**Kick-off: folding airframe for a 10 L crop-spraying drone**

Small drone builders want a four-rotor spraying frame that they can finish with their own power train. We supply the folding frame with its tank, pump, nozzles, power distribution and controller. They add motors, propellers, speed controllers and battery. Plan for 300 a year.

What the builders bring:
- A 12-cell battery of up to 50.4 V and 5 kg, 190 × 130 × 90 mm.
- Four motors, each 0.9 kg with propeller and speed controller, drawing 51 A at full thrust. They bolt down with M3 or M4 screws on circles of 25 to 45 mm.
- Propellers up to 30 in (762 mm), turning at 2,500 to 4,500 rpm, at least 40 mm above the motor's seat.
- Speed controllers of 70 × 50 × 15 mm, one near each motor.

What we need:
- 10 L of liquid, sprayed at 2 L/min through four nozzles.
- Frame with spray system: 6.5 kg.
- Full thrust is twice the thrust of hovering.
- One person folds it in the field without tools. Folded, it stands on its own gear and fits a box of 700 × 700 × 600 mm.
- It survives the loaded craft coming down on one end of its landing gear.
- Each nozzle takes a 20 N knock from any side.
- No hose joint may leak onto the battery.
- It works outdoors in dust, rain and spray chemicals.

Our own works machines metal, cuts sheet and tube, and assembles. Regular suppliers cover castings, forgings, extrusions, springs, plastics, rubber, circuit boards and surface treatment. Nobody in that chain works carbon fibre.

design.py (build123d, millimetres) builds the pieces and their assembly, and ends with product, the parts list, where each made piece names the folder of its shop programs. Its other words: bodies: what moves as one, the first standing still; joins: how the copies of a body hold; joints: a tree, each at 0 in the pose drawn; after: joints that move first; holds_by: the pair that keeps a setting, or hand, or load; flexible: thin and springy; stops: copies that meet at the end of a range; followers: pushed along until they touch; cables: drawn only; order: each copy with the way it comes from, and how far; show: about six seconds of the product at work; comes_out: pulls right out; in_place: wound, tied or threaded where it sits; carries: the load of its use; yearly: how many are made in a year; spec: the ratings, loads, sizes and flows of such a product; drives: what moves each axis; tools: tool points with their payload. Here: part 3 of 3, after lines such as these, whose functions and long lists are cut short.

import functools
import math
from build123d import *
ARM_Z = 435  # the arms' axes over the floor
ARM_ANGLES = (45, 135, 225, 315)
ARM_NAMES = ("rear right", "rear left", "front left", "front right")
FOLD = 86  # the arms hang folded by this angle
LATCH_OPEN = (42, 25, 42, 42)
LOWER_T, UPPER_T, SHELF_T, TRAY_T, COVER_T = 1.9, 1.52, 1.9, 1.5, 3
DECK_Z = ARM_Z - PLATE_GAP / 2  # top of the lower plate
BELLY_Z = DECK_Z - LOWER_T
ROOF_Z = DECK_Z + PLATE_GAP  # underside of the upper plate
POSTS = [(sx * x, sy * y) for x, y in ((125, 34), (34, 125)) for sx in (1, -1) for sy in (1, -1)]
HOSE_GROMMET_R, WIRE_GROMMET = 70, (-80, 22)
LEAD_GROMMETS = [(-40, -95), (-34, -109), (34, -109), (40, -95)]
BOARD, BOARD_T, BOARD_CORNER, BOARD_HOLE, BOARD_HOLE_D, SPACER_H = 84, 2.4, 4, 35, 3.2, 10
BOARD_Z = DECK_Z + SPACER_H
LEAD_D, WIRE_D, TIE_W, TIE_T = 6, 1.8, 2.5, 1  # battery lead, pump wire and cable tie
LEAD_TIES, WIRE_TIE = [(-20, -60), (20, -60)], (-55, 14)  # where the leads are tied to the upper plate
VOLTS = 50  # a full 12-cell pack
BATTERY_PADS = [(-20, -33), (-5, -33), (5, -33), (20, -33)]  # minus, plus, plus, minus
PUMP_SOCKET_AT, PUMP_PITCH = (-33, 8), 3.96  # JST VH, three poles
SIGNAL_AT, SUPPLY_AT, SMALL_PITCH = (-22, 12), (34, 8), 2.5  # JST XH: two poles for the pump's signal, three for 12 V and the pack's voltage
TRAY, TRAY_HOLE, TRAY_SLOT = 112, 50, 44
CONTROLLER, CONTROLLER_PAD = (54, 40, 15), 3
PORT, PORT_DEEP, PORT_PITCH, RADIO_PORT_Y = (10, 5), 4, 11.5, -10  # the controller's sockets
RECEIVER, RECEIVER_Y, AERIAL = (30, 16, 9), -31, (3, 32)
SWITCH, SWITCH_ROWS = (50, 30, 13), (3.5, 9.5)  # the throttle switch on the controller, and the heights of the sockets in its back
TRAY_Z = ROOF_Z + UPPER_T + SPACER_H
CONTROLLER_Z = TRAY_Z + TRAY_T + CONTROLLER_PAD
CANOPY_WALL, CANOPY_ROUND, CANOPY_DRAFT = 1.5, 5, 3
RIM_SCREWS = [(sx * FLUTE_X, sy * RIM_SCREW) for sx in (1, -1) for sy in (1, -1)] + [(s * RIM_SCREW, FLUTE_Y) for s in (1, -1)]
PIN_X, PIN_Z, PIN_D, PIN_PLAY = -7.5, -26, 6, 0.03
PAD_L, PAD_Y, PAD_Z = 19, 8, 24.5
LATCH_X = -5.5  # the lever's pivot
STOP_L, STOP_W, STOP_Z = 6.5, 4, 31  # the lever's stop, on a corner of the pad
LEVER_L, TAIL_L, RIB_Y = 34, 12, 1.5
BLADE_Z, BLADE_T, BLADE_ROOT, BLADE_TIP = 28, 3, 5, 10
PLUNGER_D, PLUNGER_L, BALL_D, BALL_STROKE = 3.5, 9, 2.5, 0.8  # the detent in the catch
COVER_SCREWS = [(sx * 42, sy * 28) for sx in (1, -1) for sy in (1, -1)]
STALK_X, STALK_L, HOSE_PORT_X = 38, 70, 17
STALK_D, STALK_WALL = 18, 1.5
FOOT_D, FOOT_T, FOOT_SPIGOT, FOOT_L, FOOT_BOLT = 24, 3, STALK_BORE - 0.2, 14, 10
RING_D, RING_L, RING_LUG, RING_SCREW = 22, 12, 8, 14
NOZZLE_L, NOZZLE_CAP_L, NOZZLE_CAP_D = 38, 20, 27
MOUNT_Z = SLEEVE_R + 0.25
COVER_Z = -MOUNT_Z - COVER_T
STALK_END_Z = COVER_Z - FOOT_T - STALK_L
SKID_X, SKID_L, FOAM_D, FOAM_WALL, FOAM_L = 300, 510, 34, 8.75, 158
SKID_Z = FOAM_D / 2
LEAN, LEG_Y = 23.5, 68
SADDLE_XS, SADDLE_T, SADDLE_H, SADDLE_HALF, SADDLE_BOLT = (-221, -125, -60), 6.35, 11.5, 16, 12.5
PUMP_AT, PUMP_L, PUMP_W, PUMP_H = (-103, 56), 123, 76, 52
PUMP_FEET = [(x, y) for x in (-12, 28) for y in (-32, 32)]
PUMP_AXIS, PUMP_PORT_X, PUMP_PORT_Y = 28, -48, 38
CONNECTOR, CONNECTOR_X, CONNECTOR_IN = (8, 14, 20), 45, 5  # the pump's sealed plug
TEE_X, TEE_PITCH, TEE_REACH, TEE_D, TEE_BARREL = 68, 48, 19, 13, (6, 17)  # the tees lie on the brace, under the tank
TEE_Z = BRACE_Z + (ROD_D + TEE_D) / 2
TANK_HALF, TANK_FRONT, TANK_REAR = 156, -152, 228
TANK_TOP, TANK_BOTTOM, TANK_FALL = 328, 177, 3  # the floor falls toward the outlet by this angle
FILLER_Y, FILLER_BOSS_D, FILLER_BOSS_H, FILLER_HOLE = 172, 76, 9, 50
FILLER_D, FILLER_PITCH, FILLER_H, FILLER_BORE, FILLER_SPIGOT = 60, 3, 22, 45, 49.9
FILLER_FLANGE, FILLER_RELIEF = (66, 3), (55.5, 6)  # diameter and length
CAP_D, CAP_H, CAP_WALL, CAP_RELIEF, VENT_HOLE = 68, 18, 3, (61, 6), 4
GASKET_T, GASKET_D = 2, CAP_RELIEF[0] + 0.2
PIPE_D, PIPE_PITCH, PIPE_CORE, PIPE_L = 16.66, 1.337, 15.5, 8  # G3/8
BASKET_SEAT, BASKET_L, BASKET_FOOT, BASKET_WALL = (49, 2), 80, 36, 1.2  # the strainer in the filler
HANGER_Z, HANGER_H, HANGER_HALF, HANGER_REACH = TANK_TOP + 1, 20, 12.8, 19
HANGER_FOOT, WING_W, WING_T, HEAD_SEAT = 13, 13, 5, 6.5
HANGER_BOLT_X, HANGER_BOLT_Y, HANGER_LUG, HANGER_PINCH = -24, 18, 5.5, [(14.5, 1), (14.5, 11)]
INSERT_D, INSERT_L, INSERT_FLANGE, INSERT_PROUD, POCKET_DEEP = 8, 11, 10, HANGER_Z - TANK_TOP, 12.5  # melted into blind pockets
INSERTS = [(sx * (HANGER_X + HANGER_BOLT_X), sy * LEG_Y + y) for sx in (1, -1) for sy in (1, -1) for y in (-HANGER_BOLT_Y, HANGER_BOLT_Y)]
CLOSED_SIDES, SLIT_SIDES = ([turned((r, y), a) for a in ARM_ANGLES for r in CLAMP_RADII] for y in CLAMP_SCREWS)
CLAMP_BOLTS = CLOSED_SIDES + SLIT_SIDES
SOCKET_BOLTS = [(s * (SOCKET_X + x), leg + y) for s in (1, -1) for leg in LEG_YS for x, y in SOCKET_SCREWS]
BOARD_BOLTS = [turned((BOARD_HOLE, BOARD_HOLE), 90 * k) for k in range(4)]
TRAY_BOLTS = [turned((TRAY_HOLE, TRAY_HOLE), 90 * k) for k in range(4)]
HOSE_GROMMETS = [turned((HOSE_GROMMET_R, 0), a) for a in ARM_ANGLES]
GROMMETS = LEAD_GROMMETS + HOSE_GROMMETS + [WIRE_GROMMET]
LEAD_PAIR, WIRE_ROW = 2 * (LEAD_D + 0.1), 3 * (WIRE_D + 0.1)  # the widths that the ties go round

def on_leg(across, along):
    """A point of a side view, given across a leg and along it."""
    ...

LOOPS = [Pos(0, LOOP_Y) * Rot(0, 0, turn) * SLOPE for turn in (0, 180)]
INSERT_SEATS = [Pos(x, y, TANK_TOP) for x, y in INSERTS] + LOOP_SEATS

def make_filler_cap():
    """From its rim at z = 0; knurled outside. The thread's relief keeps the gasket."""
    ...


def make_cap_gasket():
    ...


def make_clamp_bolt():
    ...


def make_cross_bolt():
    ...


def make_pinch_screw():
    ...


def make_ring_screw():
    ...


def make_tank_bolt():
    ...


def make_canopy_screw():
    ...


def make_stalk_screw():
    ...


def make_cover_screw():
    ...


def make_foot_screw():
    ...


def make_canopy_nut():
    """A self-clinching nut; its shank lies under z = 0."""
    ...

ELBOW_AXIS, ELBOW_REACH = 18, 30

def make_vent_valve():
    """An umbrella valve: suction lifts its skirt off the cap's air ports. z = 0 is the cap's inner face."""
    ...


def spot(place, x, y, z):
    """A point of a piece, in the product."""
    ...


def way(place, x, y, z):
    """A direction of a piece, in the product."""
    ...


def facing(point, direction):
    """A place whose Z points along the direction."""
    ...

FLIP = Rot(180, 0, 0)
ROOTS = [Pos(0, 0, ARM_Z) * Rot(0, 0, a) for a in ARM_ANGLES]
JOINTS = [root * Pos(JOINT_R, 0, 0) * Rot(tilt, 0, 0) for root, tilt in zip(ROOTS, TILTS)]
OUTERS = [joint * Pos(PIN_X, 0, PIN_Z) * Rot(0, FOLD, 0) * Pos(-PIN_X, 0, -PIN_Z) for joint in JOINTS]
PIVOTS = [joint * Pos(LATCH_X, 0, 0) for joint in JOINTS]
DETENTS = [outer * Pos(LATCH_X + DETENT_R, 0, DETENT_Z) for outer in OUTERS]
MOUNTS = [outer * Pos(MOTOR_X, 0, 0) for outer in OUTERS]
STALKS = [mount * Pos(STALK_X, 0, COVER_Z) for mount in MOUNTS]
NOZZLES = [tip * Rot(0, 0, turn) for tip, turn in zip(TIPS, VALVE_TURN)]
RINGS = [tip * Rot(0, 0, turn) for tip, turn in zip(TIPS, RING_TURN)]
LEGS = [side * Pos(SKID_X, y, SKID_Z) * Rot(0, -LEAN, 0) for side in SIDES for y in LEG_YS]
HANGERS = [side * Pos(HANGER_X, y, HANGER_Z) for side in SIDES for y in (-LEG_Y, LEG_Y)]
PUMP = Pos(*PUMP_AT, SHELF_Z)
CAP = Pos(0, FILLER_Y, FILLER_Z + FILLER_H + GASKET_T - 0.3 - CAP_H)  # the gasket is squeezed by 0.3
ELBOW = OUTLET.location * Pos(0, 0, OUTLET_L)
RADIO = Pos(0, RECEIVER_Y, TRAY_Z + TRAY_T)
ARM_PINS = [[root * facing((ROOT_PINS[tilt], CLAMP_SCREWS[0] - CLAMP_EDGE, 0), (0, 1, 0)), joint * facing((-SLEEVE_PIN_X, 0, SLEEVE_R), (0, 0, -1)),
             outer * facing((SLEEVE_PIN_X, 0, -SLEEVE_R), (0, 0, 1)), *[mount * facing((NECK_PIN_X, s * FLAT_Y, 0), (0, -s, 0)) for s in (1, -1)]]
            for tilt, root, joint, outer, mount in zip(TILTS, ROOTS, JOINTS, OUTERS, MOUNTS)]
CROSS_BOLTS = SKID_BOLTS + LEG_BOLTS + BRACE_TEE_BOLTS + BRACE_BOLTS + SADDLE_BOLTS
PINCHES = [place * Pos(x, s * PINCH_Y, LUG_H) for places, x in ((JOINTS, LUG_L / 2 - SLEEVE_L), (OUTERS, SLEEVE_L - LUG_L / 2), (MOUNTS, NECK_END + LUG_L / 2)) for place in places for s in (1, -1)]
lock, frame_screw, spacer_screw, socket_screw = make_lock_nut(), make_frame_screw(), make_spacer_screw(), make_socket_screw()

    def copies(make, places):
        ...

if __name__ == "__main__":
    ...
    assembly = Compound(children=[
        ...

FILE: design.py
        CAP * make_filler_cap(),  # Filler cap-1
        CAP * Pos(0, 0, CAP_H - GASKET_T) * make_cap_gasket(),  # Cap gasket-1
        CAP * Pos(0, 0, CAP_H) * make_vent_valve(),  # Vent valve-1
        *copies(make_tank_bolt, [Pos(x, y, HANGER_Z + WING_T) for x, y in INSERTS]),  # Tank bolt
        *copies(make_pinch_screw, PINCHES),  # Pinch screw
        *copies(make_cover_screw, [mount * Pos(x, y, COVER_Z) * FLIP for mount in MOUNTS for x, y in COVER_SCREWS]),  # Cover screw
        *copies(make_foot_screw, [stalk * Pos(0, 0, COVER_T) for stalk in STALKS]),  # Foot screw
        *copies(make_stalk_screw, [stalk * facing((0, s * STALK_D / 2, -FOOT_T - FOOT_BOLT), (0, s, 0)) for stalk in STALKS for s in (1, -1)]),  # Stalk screw
        *copies(make_ring_screw, [ring * facing((-RING_LUG / 2, RING_SCREW, s * RING_L / 4), (-1, 0, 0)) for ring in RINGS for s in (1, -1)]),  # Ring screw
        *copies(make_cross_bolt, [bolt for bolt, nut in CROSS_BOLTS]),  # Cross bolt
        *[nut * lock for bolt, nut in CROSS_BOLTS],  # Cross nut
        *[hanger * facing((x, -HANGER_LUG, z), (0, -1, 0)) * frame_screw for hanger in HANGERS for x, z in (on_leg(*p) for p in HANGER_PINCH)],  # Tank clamp screw
        *[PUMP * Pos(x, y, 3) * frame_screw for x, y in PUMP_FEET],  # Pump screw
        *[PUMP * Pos(x, y, -SHELF_T) * FLIP * lock for x, y in PUMP_FEET],  # Pump nut
        *[Pos(x, y, DECK_Z) * socket_screw for x, y in SOCKET_BOLTS],  # Socket screw
        *copies(make_clamp_bolt, [Pos(x, y, ROOF_Z + UPPER_T) for x, y in SLIT_SIDES]),  # Clamp bolt
        *[place * socket_screw for place in [Pos(x, y, BELLY_Z) * FLIP for x, y in CLAMP_BOLTS] + [Pos(x, y, ROOF_Z + UPPER_T) for x, y in CLOSED_SIDES]],  # Clamp screw
        *[place * socket_screw for place in [Pos(x, y, BELLY_Z) * FLIP for x, y in POSTS] + [Pos(x, y, ROOF_Z + UPPER_T) for x, y in POSTS]],  # Post screw
        *[Pos(x, y, z) * FLIP * spacer_screw for z, bolts in ((BELLY_Z, BOARD_BOLTS), (ROOF_Z, TRAY_BOLTS)) for x, y in bolts],  # Spacer foot screw
        *[Pos(x, y, BOARD_Z + BOARD_T) * spacer_screw for x, y in BOARD_BOLTS],  # Board screw
        *[Pos(x, y, TRAY_Z + TRAY_T) * spacer_screw for x, y in TRAY_BOLTS],  # Tray screw
        *copies(make_canopy_screw, [Pos(x, y, DECK_Z + CANOPY_WALL) for x, y in RIM_SCREWS]),  # Canopy screw
        *copies(make_canopy_nut, [Pos(x, y, BELLY_Z) * FLIP for x, y in RIM_SCREWS]),  # Canopy nut
    ])


# ================================================================ Hoses and leads

def bent(corners, radius, body="frame"):
    """Points of a hose or lead that runs through these corners, each rounded to the radius."""
    corners = [Vector(c) for c in corners]
    ways = [(b - a).normalized() for a, b in zip(corners, corners[1:])]
    points = [(corners[0], ways[0])]
    for corner, a, b in zip(corners[1:], ways, ways[1:]):
        half = math.radians(a.get_angle(b)) / 2
        lead = radius * math.tan(half)
        points += [(corner - a * lead, a), (corner + b * lead, b)]
    return [[body, [round(v, 2) for v in p], [round(v, 4) for v in d]] for p, d in points + [(corners[-1], ways[-1])]]


HOSE_Z = -6  # at the joint, a branch hose lies this far under the arm's axis
RISER_X, RISER_Y, RISER_Z = TANK_HALF + 6, LEG_Y / 2, (190, 350)  # hoses and wires climb the tank's sides, between the legs
UNDER_X, UNDER_Z = 110, BELLY_Z - 23  # and run in under the body


def branch_hose(k):
    """From a tee on the brace, up the tank's side and through a grommet, along the arm and across its joint, into the stalk and down to the nozzle."""
    gx, gy = HOSE_GROMMETS[k]
    sx, sy = math.copysign(1, gx), math.copysign(1, gy)
    inner = [*[(TEE_X + sx * TEE_PITCH, sy * y, TEE_Z) for y in (8, 42)], *[(sx * RISER_X, sy * RISER_Y, z) for z in RISER_Z], (sx * UNDER_X, sy * (RISER_Y + 4), UNDER_Z),
             (gx, gy, UNDER_Z), (gx, gy, ARM_Z), spot(JOINTS[k], PIN_X, 0, HOSE_Z)]
    outer = [spot(OUTERS[k], PIN_X, 0, HOSE_Z), *(spot(MOUNTS[k], x, 0, z) for x, z in ((10, HOSE_Z), (STALK_X, STALK_END_Z + 21.5), (STALK_X, STALK_END_Z - 3)))]
    inner, outer = bent(inner, 19), bent(outer, 21, f"{ARM_NAMES[k]} arm")
    return {"d": 6, "finish": "clear", "through": inner + outer}


def battery_lead(k, end, finish):
    """From its pad, along the upper plate and through a tie, down through its grommet into the tank's recess."""
    pad, (tx, ty), (x, y), side = BATTERY_PADS[k], LEAD_TIES[k // 2], LEAD_GROMMETS[k], 1 if k % 2 else -1
    z, tied = ROOF_Z - LEAD_PAIR / 4, tx + side * LEAD_PAIR / 4
    over = bent([(*pad, BOARD_Z + BOARD_T), (*pad, z), (tied, ty + 6, z), (tied, ty - 6, z), (x, y, z), (x, y, BELLY_Z - 8)], 18)
    return {"d": LEAD_D, "finish": finish, "through": over + bent([(x, y, BELLY_Z - 12), (x, y, BELLY_Z - 62), end], 110)[1:]}


def pump_lead(pole, finish):
    """From the plug on the board, through a tie and a grommet, down the tank's side to the plug on the pump."""
    beside, (gx, gy), z = pole * WIRE_ROW / 3, WIRE_GROMMET, ROOF_Z - WIRE_ROW / 6
    plug, y = (PUMP_SOCKET_AT[0] - 1, PUMP_SOCKET_AT[1] + pole * PUMP_PITCH), gy + beside
    tied = [(WIRE_TIE[0] + x, WIRE_TIE[1] + beside, z) for x in (5, -5)]
    motor = spot(PUMP, CONNECTOR_X, pole * PUMP_PITCH, PUMP_H + CONNECTOR[2])
    corners = [(*plug, BOARD_Z + BOARD_T + 16.2), (*plug, z), *tied, (gx, y, z), (gx, y, UNDER_Z), (-UNDER_X, y, UNDER_Z),
               (-RISER_X, y, RISER_Z[1]), (-RISER_X, y, RISER_Z[0] + 10), motor + Vector(0, 0, 20), motor]
    return {"d": WIRE_D, "finish": finish, "through": bent(corners, 9)}


def controller_lead(socket, pole, finish):
    """From a plug on the board, through the hand hole and the tray's slot, to the controller."""
    (x, y), side, z = socket, math.copysign(1, socket[0]), CONTROLLER_Z + CONTROLLER[2] / 2
    y += pole * SMALL_PITCH
    corners = [(x, y, BOARD_Z + BOARD_T + 6), (x, y, ROOF_Z - 8), (side * TRAY_SLOT, y, TRAY_Z - 2), (side * TRAY_SLOT, y, z), (side * (CONTROLLER[0] / 2 - PORT_DEEP), y, z)]
    return {"d": 1.5, "finish": finish, "through": bent(corners, 5)}


def throttle_lead(k, pole, finish):
    """From the controller's back, up into the back of the throttle switch."""
    x, out, top = (k - 1.5) * PORT_PITCH + pole * SMALL_PITCH, CONTROLLER[1] / 2 + 9, CONTROLLER_Z + CONTROLLER[2]
    low, high = top - CONTROLLER[2] / 2, top + SWITCH_ROWS[0]
    corners = [(x, CONTROLLER[1] / 2 - PORT_DEEP, low), (x, out, low), (x, out, high), (x, SWITCH[1] / 2 - PORT_DEEP, high)]
    return {"d": 1.5, "finish": finish, "through": bent(corners, 5)}


def switch_lead(pole, finish):
    """Up from the receiver, into the front of the throttle switch."""
    start = spot(RADIO, pole * SMALL_PITCH, 0, RECEIVER[2] - PORT_DEEP)
    z = CONTROLLER_Z + CONTROLLER[2] + SWITCH[2] / 2
    return {"d": 1.5, "finish": finish, "through": bent([start, (start.X, start.Y, z), (start.X, PORT_DEEP - SWITCH[1] / 2, z)], 5)}


def receiver_lead(pole, finish):
    """Round the controller's corner, into the socket in its end."""
    start = spot(RADIO, RECEIVER[0] / 2 - PORT_DEEP, pole * SMALL_PITCH, RECEIVER[2] / 2)
    end, x = Vector(CONTROLLER[0] / 2 - PORT_DEEP, RADIO_PORT_Y - pole * SMALL_PITCH, CONTROLLER_Z + CONTROLLER[2] / 2), CONTROLLER[0] / 2 + 9 - pole * SMALL_PITCH
    return {"d": 1.5, "finish": finish, "through": bent([start, (x, start.Y, start.Z), (x, end.Y, end.Z), end], 5)}


PUMP_IN, PUMP_OUT = spot(PUMP, PUMP_PORT_X, -PUMP_PORT_Y, PUMP_AXIS), spot(PUMP, PUMP_PORT_X, PUMP_PORT_Y - 7, PUMP_AXIS + 22)
SUCTION = [spot(ELBOW, 8, 0, ELBOW_AXIS), spot(ELBOW, 62, 0, ELBOW_AXIS), PUMP_IN - Vector(0, 45, 0), PUMP_IN + Vector(0, 15, 0)]
FEED = [PUMP_OUT - Vector(0, 0, 12), PUMP_OUT + Vector(0, 0, 32), (0, PUMP_OUT.Y, PUMP_OUT.Z + 32), (TEE_X, 75, TEE_Z), (TEE_X, 8, TEE_Z)]


# ================================================================ The product

def named(piece, *numbers):
    return [f"{piece}-{n}" for n in numbers]


def each(piece, count, k=0):
    """The k-th run of so many copies."""
    return named(piece, *range(k * count + 1, (k + 1) * count + 1))


def put(copies, direction=None, travel=30):
    step = {"put": [copies] if isinstance(copies, str) else copies}
    return {**step, "from": list(direction), "travel": travel} if direction else step


def bolted(numbers):
    """Steps that put these cross bolts in, each with its nut."""
    return [put(f"{piece}-{n + 1}", way(place, 0, 0, 1), travel) for n in numbers for piece, place, travel in zip(("Cross bolt", "Cross nut"), CROSS_BOLTS[n], (35, 8))]


Z_UP, Z_DOWN = (0, 0, 1), (0, 0, -1)


def pinned(k, *places):
    """Steps that drive in these pins of an arm."""
    return [put(each("Arm pin", 5, k)[n], way(ARM_PINS[k][n], 0, 0, -1), 8) for n in places]


def gear_steps(k):
    """One side of the landing gear, from its skid up."""
    leg = LEGS[3 * k]
    up, out, along = way(leg, 0, 0, 1), way(leg, 1, 0, 0), [way(leg, 0, s, 0) for s in (1, -1)]
    tees, ends = each("Skid tee", 3, k), list(enumerate(along, 2 * k + 1))
    return [put(f"Skid-{k + 1}"), put(tees[1:], along[0], SKID_L / 2 + 30), put(tees[0], along[1], SKID_L / 2), put(each("Skid pin", 3, k), out, 26),
            *[put(f"Skid plug-{n}", d, 15) for n, d in ends], *[put(f"Skid foam-{n}", d, FOAM_L + 5) for n, d in ends],
            put(each("Lower leg", 2, k) + [f"Middle lower leg-{k + 1}"], up), *bolted(range(3 * k, 3 * k + 3)),
            put(f"Brace tee-{k + 1}", up, 95), *bolted([12 + k]), put(each("Leg ferrule", 3, k), up, 40), put(each("Upper leg", 3, k), up, 35), put(each("Leg pin", 3, k), out, 24),
            put(each("Tank clamp", 2, k), up, 110),
            *[put(each("Tank clamp screw", 2, 2 * k + n), along[1], 12) for n in (0, 1)],
            put(each("Leg socket", 3, k), up, 35), *bolted(range(6 + 3 * k, 9 + 3 * k))]


def inner_steps(k):
    """An inner arm with its fairing and collar, its half of the joint and the latch."""
    n, out, up = k + 1, way(JOINTS[k], 1, 0, 0), way(JOINTS[k], 0, 0, 1)
    return [put(f"Inner arm-{n}"), put(f"Arm fairing-{n}", out, 135), put(f"Arm collar-{n}", out, 150), put(f"Fixed half-{n}", out, 45), *pinned(k, 1), put(each("Pinch screw", 2, k), up, 20),
            put(each("Face pin", 2, k), out, 10), put(f"Fold pad-{n}", way(JOINTS[k], 0, 0, -1), 5),
            *[put(f"{piece}-{n}", up, 25) for piece in ("Latch washer", "Wave washer", "Latch lever", "Latch screw")]]

def outer_steps(k):
    """An outer arm with its half of the joint, the motor mount and the nozzle."""
    n, outer = k + 1, OUTERS[k]
    up, down = way(outer, 0, 0, 1), way(outer, 0, 0, -1)
    stalk = [put(f"Mount cover-{n}"), put(f"Stalk foot-{n}", down, 5), put(f"Foot screw-{n}", up, 12), put(f"Stalk-{n}", down, 18),
             *[put(screw, way(outer, 0, s, 0), 8) for screw, s in zip(each("Stalk screw", 2, k), (1, -1))],
             put(f"Nozzle clamp-{n}", down, 10), put([f"Nozzle body-{n}", f"Nozzle cap-{n}"], down, 20), put(each("Ring screw", 2, k), way(RINGS[k], -1, 0, 0), 10)]
    return [{"group": f"stalk {n}", "steps": stalk}, put(f"Moving half-{n}"), *[put(bush, way(outer, 0, s, 0), 10) for bush, s in zip(each("Hinge bush", 2, k), (1, -1))],
            put([f"Detent plunger-{n}", f"Detent ball-{n}"], up, 12), put(f"Outer tube-{n}", way(outer, 1, 0, 0), 50), *pinned(k, 2), put(each("Pinch screw", 2, 4 + k), up, 20),
            put(f"Motor mount-{n}", way(outer, 1, 0, 0), 45), *pinned(k, 3, 4), put(each("Pinch screw", 2, 8 + k), up, 20), put(f"@stalk {n}", down, 10), put(each("Cover screw", 4, k), down, 8)]


def hinge_steps(k):
    return [{"group": f"outer arm {k + 1}", "steps": outer_steps(k)}, put(f"@outer arm {k + 1}", way(JOINTS[k], 1, 0, 0), 60),
            put(f"Hinge pin-{k + 1}", way(JOINTS[k], 0, -1, 0), 45), *[put(f"{piece}-{k + 1}", way(JOINTS[k], 0, 1, 0), 10) for piece in ("Hinge nut washer", "Hinge nut")]]


def outer_copies(k):
    singles = ("Moving half", "Outer tube", "Motor mount", "Mount cover", "Stalk foot", "Stalk", "Nozzle clamp", "Nozzle body", "Nozzle cap", "Foot screw", "Detent plunger")
    return ([f"{piece}-{k + 1}" for piece in singles] + each("Pinch screw", 2, 4 + k) + each("Pinch screw", 2, 8 + k)
            + each("Cover screw", 4, k) + each("Stalk screw", 2, k) + each("Ring screw", 2, k) + each("Hinge bush", 2, k) + each("Arm pin", 5, k)[2:])


def made(folder, material, finish, **more):
    return {"folder": folder, "material": material, "finish": finish, **more}


def thread(d, pitch, start, end, male=False):
    return {"male": male, "d": d, "pitch": pitch, "from": list(start), "to": list(end)}


def stainless(name):
    return {"bought": name, "material": "stainless steel A2", "finish": "stainless steel"}


def latch_swing():
    """The angle back from shut at which the lever's flank meets the stop."""
    flank, x = math.atan2(BLADE_TIP - BLADE_ROOT, LEVER_L), STOP_L - PAD_L - LATCH_X
    beside = flank + math.asin(BLADE_ROOT * math.cos(flank) / math.hypot(x, PAD_Y))
    return round(math.degrees(math.atan2(PAD_Y, x) - beside), 1)


def latch_overrun():
    """The angle past shut at which its tail meets the stop. Within it the wedge takes up 0.3 of wear and scatter."""
    return round(math.degrees(math.asin((PAD_Y - STOP_W) / math.hypot(TAIL_L, RIB_Y)) - math.atan2(RIB_Y, TAIL_L)), 1)


ALLOY, BLACK = "aluminium 6061-T6", "#1c1c1e anodised aluminium"
LAMINATE, CARBON = "phenolic laminate", "#2a2a2c plastic"
HARD_ALLOY, MATT = "aluminium 7075-T6", "#2a2a2c anodised aluminium"
NYLON = "PA6-GF30"
PUMP_NAME = "brushless motor 48 V 60 W with built-in controller and diaphragm pump head, 5 L/min, relief valve set to 3.5 bar, sealed 3-pole plug, IP67"
PLUNGER_NAME = "ball plunger 3.5 x 9, smooth body without collar, stainless, 8 to 14 N"
NOZZLE_NAME = "spray nozzle with anti-drip diaphragm valve, strainer, bayonet cap and flat-fan tip 110-015, for 6 mm hose"
ELBOW_NAME = "push-in elbow G3/8 with O-ring, 12 mm tube, swivelling, 10 bar"  # its stud is nickel-plated brass
PLUG_NAME = "JST VH connector pair, 3 poles, keyed, 250 V 10 A"
ARMS = range(len(ARM_ANGLES))
FOLDS, LATCHES, CLICKS = ([f"{name} {joint}" for name in ARM_NAMES] for joint in ("fold", "latch", "detent"))
LATCH_RANGES = [[turn - latch_swing(), turn + latch_overrun()] for turn in LATCH_OPEN]
TIES = each("Lead tie", len(LEAD_TIES)) + ["Wire tie-1"]
CLEAR_OF_CATCH = 70  # a lever is turned this far from shut to let the arm pass

product = {
    "name": "Folding four-arm frame of a 10 L agricultural spraying drone",
    "yearly": 300,
    "pieces": {
        "Lower plate": made("lower_plate", ALLOY, MATT),
        "Upper plate": made("upper_plate", ALLOY, MATT),
        "Canopy": made("canopy", "ASA", "#f0280a plastic"),
        "Controller tray": made("controller_tray", LAMINATE, CARBON),
        "Power board": made("power_board", "FR4", "green"),
        "Post": made("post", ALLOY, BLACK),
        "Root clamp": made("root_clamp", ALLOY, BLACK),
        "Inner arm": made("inner_arm", ALLOY, MATT),
        "Arm fairing": made("arm_fairing", "ASA", CARBON),
        "Arm collar": made("arm_collar", "TPE", "black rubber"),
        "Fixed half": made("fixed_half", ALLOY, BLACK),
        "Moving half": made("moving_half", ALLOY, BLACK),
        "Fold pad": made("fold_pad", "rubber CR", "black rubber"),  # 80 Shore A
        "Latch lever": made("latch_lever", ALLOY, BLACK),
        "Hinge pin": made("hinge_pin", "stainless steel 420", "stainless steel"),
        "Outer tube": made("outer_tube", ALLOY, MATT),
        "Motor mount": made("motor_mount", ALLOY, BLACK),
        "Mount cover": made("mount_cover", LAMINATE, CARBON),
        "Stalk foot": made("stalk_foot", ALLOY, BLACK),
        "Stalk": made("stalk", LAMINATE, CARBON),
        "Nozzle clamp": made("nozzle_clamp", ALLOY, BLACK),
        "Leg socket": made("leg_socket", ALLOY, BLACK),
        "Upper leg": made("upper_leg", HARD_ALLOY, MATT),
        "Lower leg": made("lower_leg", HARD_ALLOY, MATT),
        "Middle lower leg": made("middle_lower_leg", HARD_ALLOY, MATT),
        "Leg ferrule": made("leg_ferrule", ALLOY, MATT),
        "Skid tee": made("skid_tee", NYLON, "black plastic"),
        "Skid": made("skid", HARD_ALLOY, MATT),
        "Skid foam": made("skid_foam", "foam", "#303032 foam"),
        "Brace tee": made("brace_tee", "PA12", "black plastic"),
        "Brace": made("brace", HARD_ALLOY, MATT),
        "Brace clamp": made("brace_clamp", ALLOY, BLACK),
        "Pump plate": made("pump_plate", ALLOY, MATT),
        "Tank": made("tank", "HDPE", "#ecebe6 plastic"),
        "Filler neck": made("filler_neck", "HDPE", "#ecebe6 plastic", threads=[thread(FILLER_D, FILLER_PITCH, (0, 0, FILLER_H), (0, 0, FILLER_FLANGE[1] + FILLER_RELIEF[1]), True)]),
        "Tank clamp": made("tank_clamp", ALLOY, BLACK),
        "Outlet boss": made("outlet_boss", "HDPE", "#ecebe6 plastic"),
        "Filler cap": made("filler_cap", "acetal (POM)", "black plastic", threads=[thread(FILLER_D, FILLER_PITCH, (0, 0, 0), (0, 0, CAP_H - CAP_RELIEF[1]))]),
        "Cap gasket": made("cap_gasket", "rubber EPDM", "black rubber"),
        "Pump housing": {"bought": PUMP_NAME, "material": "PA6", "finish": "black plastic", "grams": 298},
        "Pump connector": {"bought": PUMP_NAME, "material": "PA6", "finish": "black plastic", "grams": 3},
        "Pump rotor": {"bought": PUMP_NAME, "material": "steel", "finish": "steel", "grams": 90},
        "Nozzle body": {"bought": NOZZLE_NAME, "material": "acetal", "finish": "black plastic", "grams": 22},
        "Nozzle cap": {"bought": NOZZLE_NAME, "material": "acetal", "finish": "#12a868 plastic", "grams": 8},
        "Branch tee": {"bought": "push-in reducing tee 6-8-6 mm, 10 bar", "material": "PBT", "finish": "black plastic", "grams": 9},
        "Main tee": {"bought": "push-in tee 8 mm, 10 bar", "material": "PBT", "finish": "black plastic", "grams": 11},
        "Outlet elbow": {"bought": ELBOW_NAME, "material": "PBT", "finish": "black plastic", "grams": 38, "threads": [thread(PIPE_D, PIPE_PITCH, (0, 0, 0), (0, 0, -PIPE_L), True)]},
        "Elbow collar": {"bought": ELBOW_NAME, "material": "acetal", "finish": "blue plastic", "grams": 1},
        "Strainer": {"bought": "filler strainer basket for a 45 mm neck, 50 mesh", "material": "PP", "finish": "white plastic", "grams": 10},
        "Vent valve": {"bought": "umbrella vent valve for a 4 mm hole", "material": "silicone", "finish": "black rubber", "grams": 0.3},
        "Tank insert": {"bought": "heat-set insert M5 x 12 for polyethylene, flanged, knurled both ways, for an 8 mm hole", "material": "stainless steel 303", "finish": "stainless steel", "grams": 3.3,
                        "threads": [thread(5, 0.8, (0, 0, INSERT_PROUD), (0, 0, -INSERT_L))]},
        "Strap loop": {"bought": "footman loop for 25 mm webbing, with 6.5 mm holes", "material": "stainless steel 304", "finish": "stainless steel", "grams": 7},
        "Battery strap": {"bought": "hook-and-loop battery strap 25 x 600, non-slip, 1 kN", "material": "webbing", "finish": "black fabric", "grams": 14, "flexible": True},
        "Grommet": {"bought": "rubber grommet for a 10 mm hole, 10 x 6, 2 mm panel", "material": "rubber EPDM", "finish": "black rubber", "grams": 0.6},
        **{name: {"bought": "cable tie 2.5 x 100, nylon, 80 N", "material": "PA6", "finish": "black plastic", "grams": 0.2, "flexible": True} for name in ("Lead tie", "Wire tie", "Tee tie")},
        "Skid plug": {"bought": "ribbed tube end plug for tube of 15 mm bore", "material": "LDPE", "finish": "#3c3c3e plastic", "grams": 1.5},
        "Pump socket": {"bought": PLUG_NAME, "material": "PA6", "finish": "white plastic", "grams": 0.8},
        "Pump plug": {"bought": PLUG_NAME, "material": "PA6", "finish": "white plastic", "grams": 1},
        "Controller": {"bought": "flight and spray controller with inertial unit and barometer, 12 V 3 W; outputs for four motors and a pump, inputs for receiver, GNSS and pack voltage",
                       "material": "aluminium", "finish": "#3c3c3e anodised aluminium", "grams": 45},
        "Receiver": {"bought": "radio control receiver 2.4 GHz with aerial, serial output, one pulse-width output and failsafe, 5 V 0.5 W, self-adhesive", "material": "ABS", "finish": "black plastic", "grams": 8},
        "Throttle switch": {"bought": "radio control switch for four throttle signals, worked by a pulse-width channel, cuts only on command, 5 V 0.1 W, self-adhesive",
                            "material": "ABS", "finish": "black plastic", "grams": 12},
        "Controller pad": {"bought": "self-adhesive damping pad 50 x 36 x 3", "material": "foam", "finish": "#303032 foam", "grams": 1},
        "Spacer": {"bought": "aluminium round spacer M3 x 10, threaded, outside 6", "material": "aluminium", "finish": "plain aluminium", "grams": 0.6, "threads": [thread(3, 0.5, (0, 0, 0), (0, 0, SPACER_H))]},
        "Latch screw": {"bought": "shoulder screw 6 x 10, M5, ISO 7379, A2", "material": "stainless steel A2", "finish": "blackened steel", "grams": 5.9, "threads": [thread(5, 0.8, (0, 0, -2.4), (0, 0, -9.5), True)]},
        "Latch washer": {**stainless("shim ring 6 x 12 x 1, A2, DIN 988"), "grams": 0.7},
        "Wave washer": stainless("DIN137 M6"),
        "Detent plunger": {"bought": PLUNGER_NAME, "material": "stainless steel 303", "finish": "stainless steel", "grams": 0.4},
        "Detent ball": {"bought": PLUNGER_NAME, "material": "stainless steel 420", "finish": "stainless steel", "grams": 0.06},
        "Hinge bush": {"bought": "flanged composite bush 6 x 8 x 8, flange 12", "material": "mild steel strip with sintered bronze and PTFE lining", "finish": "tin-plated steel", "grams": 1.79},
        "Hinge nut washer": stainless("ISO7089 M4"),
        "Hinge nut": stainless("ISO10511 M4"),
        **{name: {**stainless(f"slotted spring pin ISO 8752 {size}, heavy duty, A2"), "grams": grams, "flexible": True}
           for name, size, grams in (("Face pin", "3 x 8", 0.3), ("Arm pin", "2.5 x 6", 0.15), ("Leg pin", "3 x 20", 0.7), ("Skid pin", "3 x 24", 0.8))},
        # Screws that have no lock nut go in with medium thread locker.
        "Tank bolt": stainless("ISO4762 M5x16"),
        "Pinch screw": stainless("ISO4762 M3x14"),
        "Cover screw": stainless("ISO7380 M2.5x8"),
        **{name: stainless("ISO7380 M5x10") for name in ("Foot screw", "Loop screw")},
        "Stalk screw": stainless("ISO7380 M3x6"),
        "Ring screw": stainless("ISO4762 M2.5x8"),
        "Cross bolt": stainless("ISO4762 M3x30"),
        "Clamp bolt": stainless("ISO4762 M3x20"),
        "Canopy screw": {**stainless("ISO7380 M3x10"), "finish": "blackened steel"},
        **{name: stainless("ISO4762 M3x10") for name in ("Tank clamp screw", "Pump screw")},
        **{name: stainless("ISO4762 M3x8") for name in ("Socket screw", "Post screw", "Clamp screw")},
        **{name: stainless("ISO4762 M3x6") for name in ("Board screw", "Tray screw", "Spacer foot screw")},
        **{name: stainless("ISO10511 M3") for name in ("Cross nut", "Pump nut")},
        "Canopy nut": stainless("CLINCH M3"),
    },
    "bodies": {
        "frame": ["Lower plate-1"],
        **{f"{ARM_NAMES[k]} arm": outer_copies(k) for k in ARMS},
        **{f"{ARM_NAMES[k]} lever": [f"Latch lever-{k + 1}"] for k in ARMS},
        **{f"{ARM_NAMES[k]} ball": [f"Detent ball-{k + 1}"] for k in ARMS},
        "pump rotor": ["Pump rotor-1"],
        "cap": ["Filler cap-1", "Cap gasket-1", "Vent valve-1"],
    },
    "joins": [
        *[[f"{a}-{k + 1}", f"{b}-{k + 1}", how] for k in ARMS for a, b, how in (
            ("Fixed half", "Inner arm", "clamp"), ("Moving half", "Outer tube", "clamp"), ("Motor mount", "Outer tube", "clamp"), ("Arm fairing", "Inner arm", "glue"),
            ("Arm collar", "Arm fairing", "press"), ("Fold pad", "Fixed half", "glue"), ("Detent plunger", "Moving half", "press"), ("Nozzle clamp", "Stalk", "clamp"), ("Nozzle clamp", "Nozzle body", "clamp"))],
        *[[pin, f"Fixed half-{k + 1}", "press"] for k in ARMS for pin in each("Face pin", 2, k)],
        *[[bush, f"Moving half-{k + 1}", "press"] for k in ARMS for bush in each("Hinge bush", 2, k)],
        *[[clamp, f"Inner arm-{k + 1}", "clamp"] for k in ARMS for clamp in each("Root clamp", 2, k)],
        *[[pin, f"{tube}-{k + 1}", "press"] for k in ARMS for pin, tube in zip(each("Arm pin", 5, k), 2 * ["Inner arm"] + 3 * ["Outer tube"])],
        *[[clamp, "Brace-1", "clamp"] for clamp in each("Brace clamp", len(SADDLE_XS))],
        *[[clamp, leg, "clamp"] for clamp, leg in zip(each("Tank clamp", 4), named("Upper leg", 1, 3, 4, 6))],
        *[[lower, ferrule, "glue"] for lower, ferrule in zip(each("Lower leg", 4) + each("Middle lower leg", 2), named("Leg ferrule", 1, 3, 4, 6, 2, 5))],
        *[[f"{a}-{n}", f"{b}-{n}", how] for n in range(1, len(LEGS) + 1) for a, b, how in (("Leg ferrule", "Upper leg", "glue"), ("Leg pin", "Leg ferrule", "press"), ("Skid pin", "Skid tee", "press"))],
        *[[tee, f"Skid-{k + 1}", "glue"] for k in (0, 1) for tee in each("Skid tee", 3, k)],
        *[[copy, f"Skid-{k + 1}", "press"] for k in (0, 1) for copy in each("Skid foam", 2, k) + each("Skid plug", 2, k)],
        *[[insert, "Tank-1", "press"] for insert in each("Tank insert", len(INSERT_SEATS))],
        *[["Battery strap-1", loop, "tie"] for loop in each("Strap loop", 2)], ["Strainer-1", "Filler neck-1", "rests"],
        *[[nut, "Lower plate-1", "press"] for nut in each("Canopy nut", len(RIM_SCREWS))],
        *[[tie, copy, "tie"] for tie, tee in zip(each("Tee tie", 3), each("Branch tee", 2) + ["Main tee-1"]) for copy in (tee, "Brace-1")],
        *[[grommet, "Lower plate-1", "snap"] for grommet in each("Grommet", len(GROMMETS))],
        ["Outlet boss-1", "Tank-1", "weld"], ["Filler neck-1", "Tank-1", "weld"],  # by spinning
        *[[tie, "Upper plate-1", "tie"] for tie in TIES],
        ["Cap gasket-1", "Filler cap-1", "press"],  # and caught behind the thread
        ["Vent valve-1", "Filler cap-1", "snap"], ["Pump socket-1", "Power board-1", "solder"],
        ["Controller pad-1", "Controller tray-1", "glue"], ["Controller-1", "Controller pad-1", "glue"], ["Throttle switch-1", "Controller-1", "glue"], ["Receiver-1", "Controller tray-1", "glue"],
    ],
    "joints": [
        # Raised, an arm is held by its latch; folded, it only hangs against its stop by its weight
        *[{"name": FOLDS[k], "type": "hinge", "on": "frame", "moves": f"{ARM_NAMES[k]} arm", "at": list(spot(JOINTS[k], PIN_X, 0, PIN_Z)), "axis": way(JOINTS[k], 0, -1, 0),
           "range": [0, FOLD], "after": {LATCHES[k]: LATCH_OPEN[k] - CLEAR_OF_CATCH}, "holds_by": [f"Latch lever-{k + 1}", f"Moving half-{k + 1}"]} for k in ARMS],
        *[{"name": LATCHES[k], "type": "hinge", "on": "frame", "moves": f"{ARM_NAMES[k]} lever", "at": list(spot(PIVOTS[k], 0, 0, BLADE_Z)), "axis": way(PIVOTS[k], 0, 0, 1),
           "range": LATCH_RANGES[k], "holds_by": [f"Wave washer-{k + 1}", f"Latch lever-{k + 1}"]} for k in ARMS],
        *[{"name": CLICKS[k], "type": "slide", "on": f"{ARM_NAMES[k]} arm", "moves": f"{ARM_NAMES[k]} ball", "at": list(DETENTS[k].position), "axis": way(DETENTS[k], 0, 0, -1),
           "range": [0, BALL_STROKE]} for k in ARMS],
        {"name": "pump", "type": "hinge", "on": "frame", "moves": "pump rotor", "at": list(spot(PUMP, 0, 0, PUMP_AXIS)), "axis": [1, 0, 0]},
        {"name": "filler cap", "type": "screw", "on": "frame", "moves": "cap", "at": list(CAP.position), "axis": [0, 0, 1], "pitch": FILLER_PITCH, "range": [0, 2160], "comes_out": True},
    ],
    "stops": [
        *[{"joint": FOLDS[k], "at": at, "between": [f"Moving half-{k + 1}", f"{piece}-{k + 1}"]} for k in ARMS for at, piece in ((0, "Fold pad"), (FOLD, "Fixed half"))],
        *[{"joint": LATCHES[k], "at": at, "between": [f"Latch lever-{k + 1}", f"Fixed half-{k + 1}"]} for k in ARMS for at in LATCH_RANGES[k]],
    ],
    "followers": [{"joint": CLICKS[k], "between": [f"Detent ball-{k + 1}", f"Latch lever-{k + 1}"], "toward": -1} for k in ARMS],
    "drives": [{"joint": "pump", "by": ["Pump housing-1", "Pump rotor-1"], "rated": 0.15, "peak": 0.3, "speed": 18000}],
    # The liquid, and on each mount the builder's motor, propeller and speed controller
    "tools": [{"on": "Tank-1", "at": [0, 30, 240], "payload_kg": 10},
              *[{"on": f"Motor mount-{k + 1}", "at": list(spot(MOUNTS[k], 0, 0, MOUNT_Z)), "payload_kg": 0.9} for k in ARMS]],
    # Rails. Battery: the builder's 12-cell pack, 43 to 50.4 V, 75 A in hover and 206 A for seconds at full thrust, by two pairs of 8 AWG silicone leads to the power board (J1 to J4).
    # Motors: one XT60 socket an arm on the board (J5 to J8; 30 A, 60 A in bursts), 18 A each in hover and 51 A at full thrust. The builder's speed controllers
    # bring their own leads, which he draws through the arms: power to those sockets, throttle to the upper four in the throttle switch's back.
    # Pump: battery voltage, 1.3 A, through fuse F1, the keyed plug J9 and the sealed plug on the pump; its driver is in the pump, and gets the controller's pulse width by J10.
    # Controller, with its inertial unit and barometer: 12 V, 1.5 A at most, from the board's step-down converter behind fuse F2, by J11, whose third pole gives it the pack's voltage.
    # Receiver: 5 V from the controller, and its serial signal, by three wires. The builder's satellite receiver has a socket of its own.
    # Throttle switch: 5 V and the order to cut from the receiver, by three wires, so that it works even if the controller hangs.
    # F1 and F2 are plug-in blade fuses that break 1000 A at 58 V. The motors' rail has no fuse, as on other aircraft.
    # The motors' rail has no switch: the radio disarms the controller or cuts the throttle signals, and unplugging the battery is the hard stop.
    # The battery leads are sold with open ends; the builder fits the plugs of his pack, and nothing runs until then.
    # Liquid: strainer, tank, 12 mm hose, pump, 8 mm hose, three tees, four 6 mm hoses, nozzles: 2 L/min at 2.2 bar. Over 3.5 bar the pump's relief valve returns it to the inlet.
    # No hose has a joint over the battery or in the body. The grommet of the pump's three wires is closed with silicone.
    "cables": [
        battery_lead(0, (-57, -114, 291), "black rubber"),
        battery_lead(1, (-12, -134, 312), "#e8301c rubber"),
        battery_lead(2, (57, -130, 306), "#e8301c rubber"),
        battery_lead(3, (49, -115, 291), "black rubber"),
        pump_lead(1, "#e8301c rubber"), pump_lead(0, "black rubber"), pump_lead(-1, "white plastic"),
        controller_lead(SUPPLY_AT, -1, "#e8301c rubber"), controller_lead(SUPPLY_AT, 0, "black rubber"), controller_lead(SUPPLY_AT, 1, "yellow plastic"),
        controller_lead(SIGNAL_AT, -0.5, "white plastic"), controller_lead(SIGNAL_AT, 0.5, "black rubber"),
        receiver_lead(-1, "black rubber"), receiver_lead(0, "#e8301c rubber"), receiver_lead(1, "white plastic"),
        switch_lead(-1, "black rubber"), switch_lead(0, "#e8301c rubber"), switch_lead(1, "white plastic"),
        *[throttle_lead(k, pole, finish) for k in ARMS for pole, finish in ((-0.5, "white plastic"), (0.5, "black rubber"))],
        {"d": 12, "finish": "clear", "through": bent(SUCTION, 40)},
        {"d": 8, "finish": "clear", "through": bent(FEED, 27)},
        *[{"d": 8, "finish": "clear", "through": bent([(TEE_X + s * 8, 0, TEE_Z), (TEE_X + s * (TEE_PITCH - 8), 0, TEE_Z)], 27)} for s in (1, -1)],
        *[branch_hose(k) for k in ARMS],
    ],
    "order": [
        *gear_steps(1),
        put("Brace-1", (1, 0, 0), 35), put(each("Brace clamp", len(SADDLE_XS)), (1, 0, 0), 500),
        {"group": "right gear", "steps": gear_steps(0)}, put("@right gear", (1, 0, 0), 35), *bolted([14, 15]),
        {"group": "pump", "steps": [put("Pump plate-1"), put(["Pump housing-1", "Pump rotor-1", "Pump connector-1"], Z_UP), put(each("Pump screw", 4), Z_UP, 15), put(each("Pump nut", 4), Z_DOWN, 8)]},
        put("@pump", (0, 1, 0), 60), *bolted(range(16, len(CROSS_BOLTS))),
        put(each("Branch tee", 2) + ["Main tee-1"], Z_UP, 5), {"put": each("Tee tie", 3), "in_place": "tied"},
        {"group": "tank", "steps": [
            put("Tank-1"), *[put(f"Tank insert-{n}", way(seat, 0, 0, 1), POCKET_DEEP) for n, seat in enumerate(INSERT_SEATS, 1)], put("Filler neck-1", Z_UP, 8),
            *[step for k, loop in enumerate(LOOPS) for step in (put(f"Strap loop-{k + 1}", way(loop, 0, 0, 1), 5), put(each("Loop screw", 2, k), way(loop, 0, 0, 1), 12))],
            put("Outlet boss-1", way(ELBOW, 0, 0, 1), 6),
            put(["Outlet elbow-1", "Elbow collar-1"], way(ELBOW, 0, 0, 1), 12)]},
        put("@tank", (0, -1, 0), 340), put(each("Tank bolt", len(INSERTS)), Z_UP, 25), {"put": ["Battery strap-1"], "in_place": "threaded"},
        {"group": "deck", "steps": [
            put("Lower plate-1"), put(each("Canopy nut", len(RIM_SCREWS)), Z_DOWN, 3), put(each("Grommet", len(GROMMETS)), Z_UP, 8), put(each("Post", 8), Z_UP, 5), put(each("Post screw", 8), Z_DOWN, 12),
            put(each("Spacer", 4), Z_UP, 5), put(each("Spacer foot screw", 4), Z_DOWN, 10),
            put(each("Root clamp", 8), Z_UP, 5), put(each("Clamp screw", 16), Z_DOWN, 10)]},
        put("@deck", Z_UP, 30), put(each("Socket screw", len(SOCKET_BOLTS)), Z_UP, 10),
        *[step for k in ARMS for step in ({"group": f"inner arm {k + 1}", "steps": inner_steps(k)}, put(f"@inner arm {k + 1}", way(ROOTS[k], 1, 0, 0), 95), *pinned(k, 0))],
        {"group": "roof", "steps": [put("Upper plate-1"), put(each("Spacer", 4, 1), Z_UP, 5), put(each("Spacer foot screw", 4, 1), Z_DOWN, 10)]},
        put("@roof", Z_UP, 20), put(each("Clamp bolt", 8), Z_UP, 22), put(each("Clamp screw", 8, 2), Z_UP, 10), put(each("Post screw", 8, 1), Z_UP, 12),
        {"group": "board", "steps": [put("Power board-1"), put(["Pump socket-1", "Pump plug-1"], Z_UP, 10)]}, put("@board", Z_UP, 55),
        put(each("Board screw", 4), Z_UP, 10), {"put": TIES, "in_place": "tied"},
        put("Controller tray-1", Z_UP, 5), put(each("Tray screw", 4), Z_UP, 10), put("Controller pad-1", Z_UP, 5), put(["Controller-1", "Receiver-1"], Z_UP, 5), put("Throttle switch-1", Z_UP, 5),
        *[step for k in ARMS for step in hinge_steps(k)],
        put("Canopy-1", Z_UP, 70), put(each("Canopy screw", len(RIM_SCREWS)), Z_UP, 11),
        put("Strainer-1", Z_UP, BASKET_L + 2),
        {"group": "cap", "steps": [put("Filler cap-1"), put("Cap gasket-1", Z_DOWN, 20), put("Vent valve-1", Z_DOWN, 8)]}, put("@cap", Z_UP, 22),
    ],
    "show": [
        {"move": {LATCHES[k]: LATCH_OPEN[k] - CLEAR_OF_CATCH for k in ARMS}, "seconds": 0.5},
        {"move": {fold: FOLD for fold in FOLDS}, "seconds": 2},
        {"move": {LATCHES[k]: LATCH_OPEN[k] for k in ARMS}, "seconds": 1},
        {"move": {"pump": 1440}, "seconds": 2.5, "steady": True},
    ],
    "carries": [{"on": ["Tank-1"], "newtons": 150}],  # 10 L of liquid and a 5 kg battery
    "spec": {
        "grams": 6500,
        "volts": VOLTS,
        "loads": [{"joint": FOLDS[0], "newton_metres": 42},
                  {"on": "Skid-1", "newtons": 246, "way": [0, 0, 1], "at": [SKID_X, SKID_L / 2, SKID_Z]}],  # the loaded craft on one skid's tip
        "flows": [{"of": "water", "bar": 0.03, "in": [0, FILLER_Y, TANK_TOP], "out": list(spot(ELBOW, ELBOW_REACH - 5, 0, ELBOW_AXIS)), "bore": 8},
                  {"of": "water", "bar": 3.5, "in": list(spot(NOZZLES[0], 0, 0, 8)), "out": list(spot(NOZZLES[0], 0, 0, 5 - NOZZLE_L - NOZZLE_CAP_L)), "bore": 1}],
    },
}
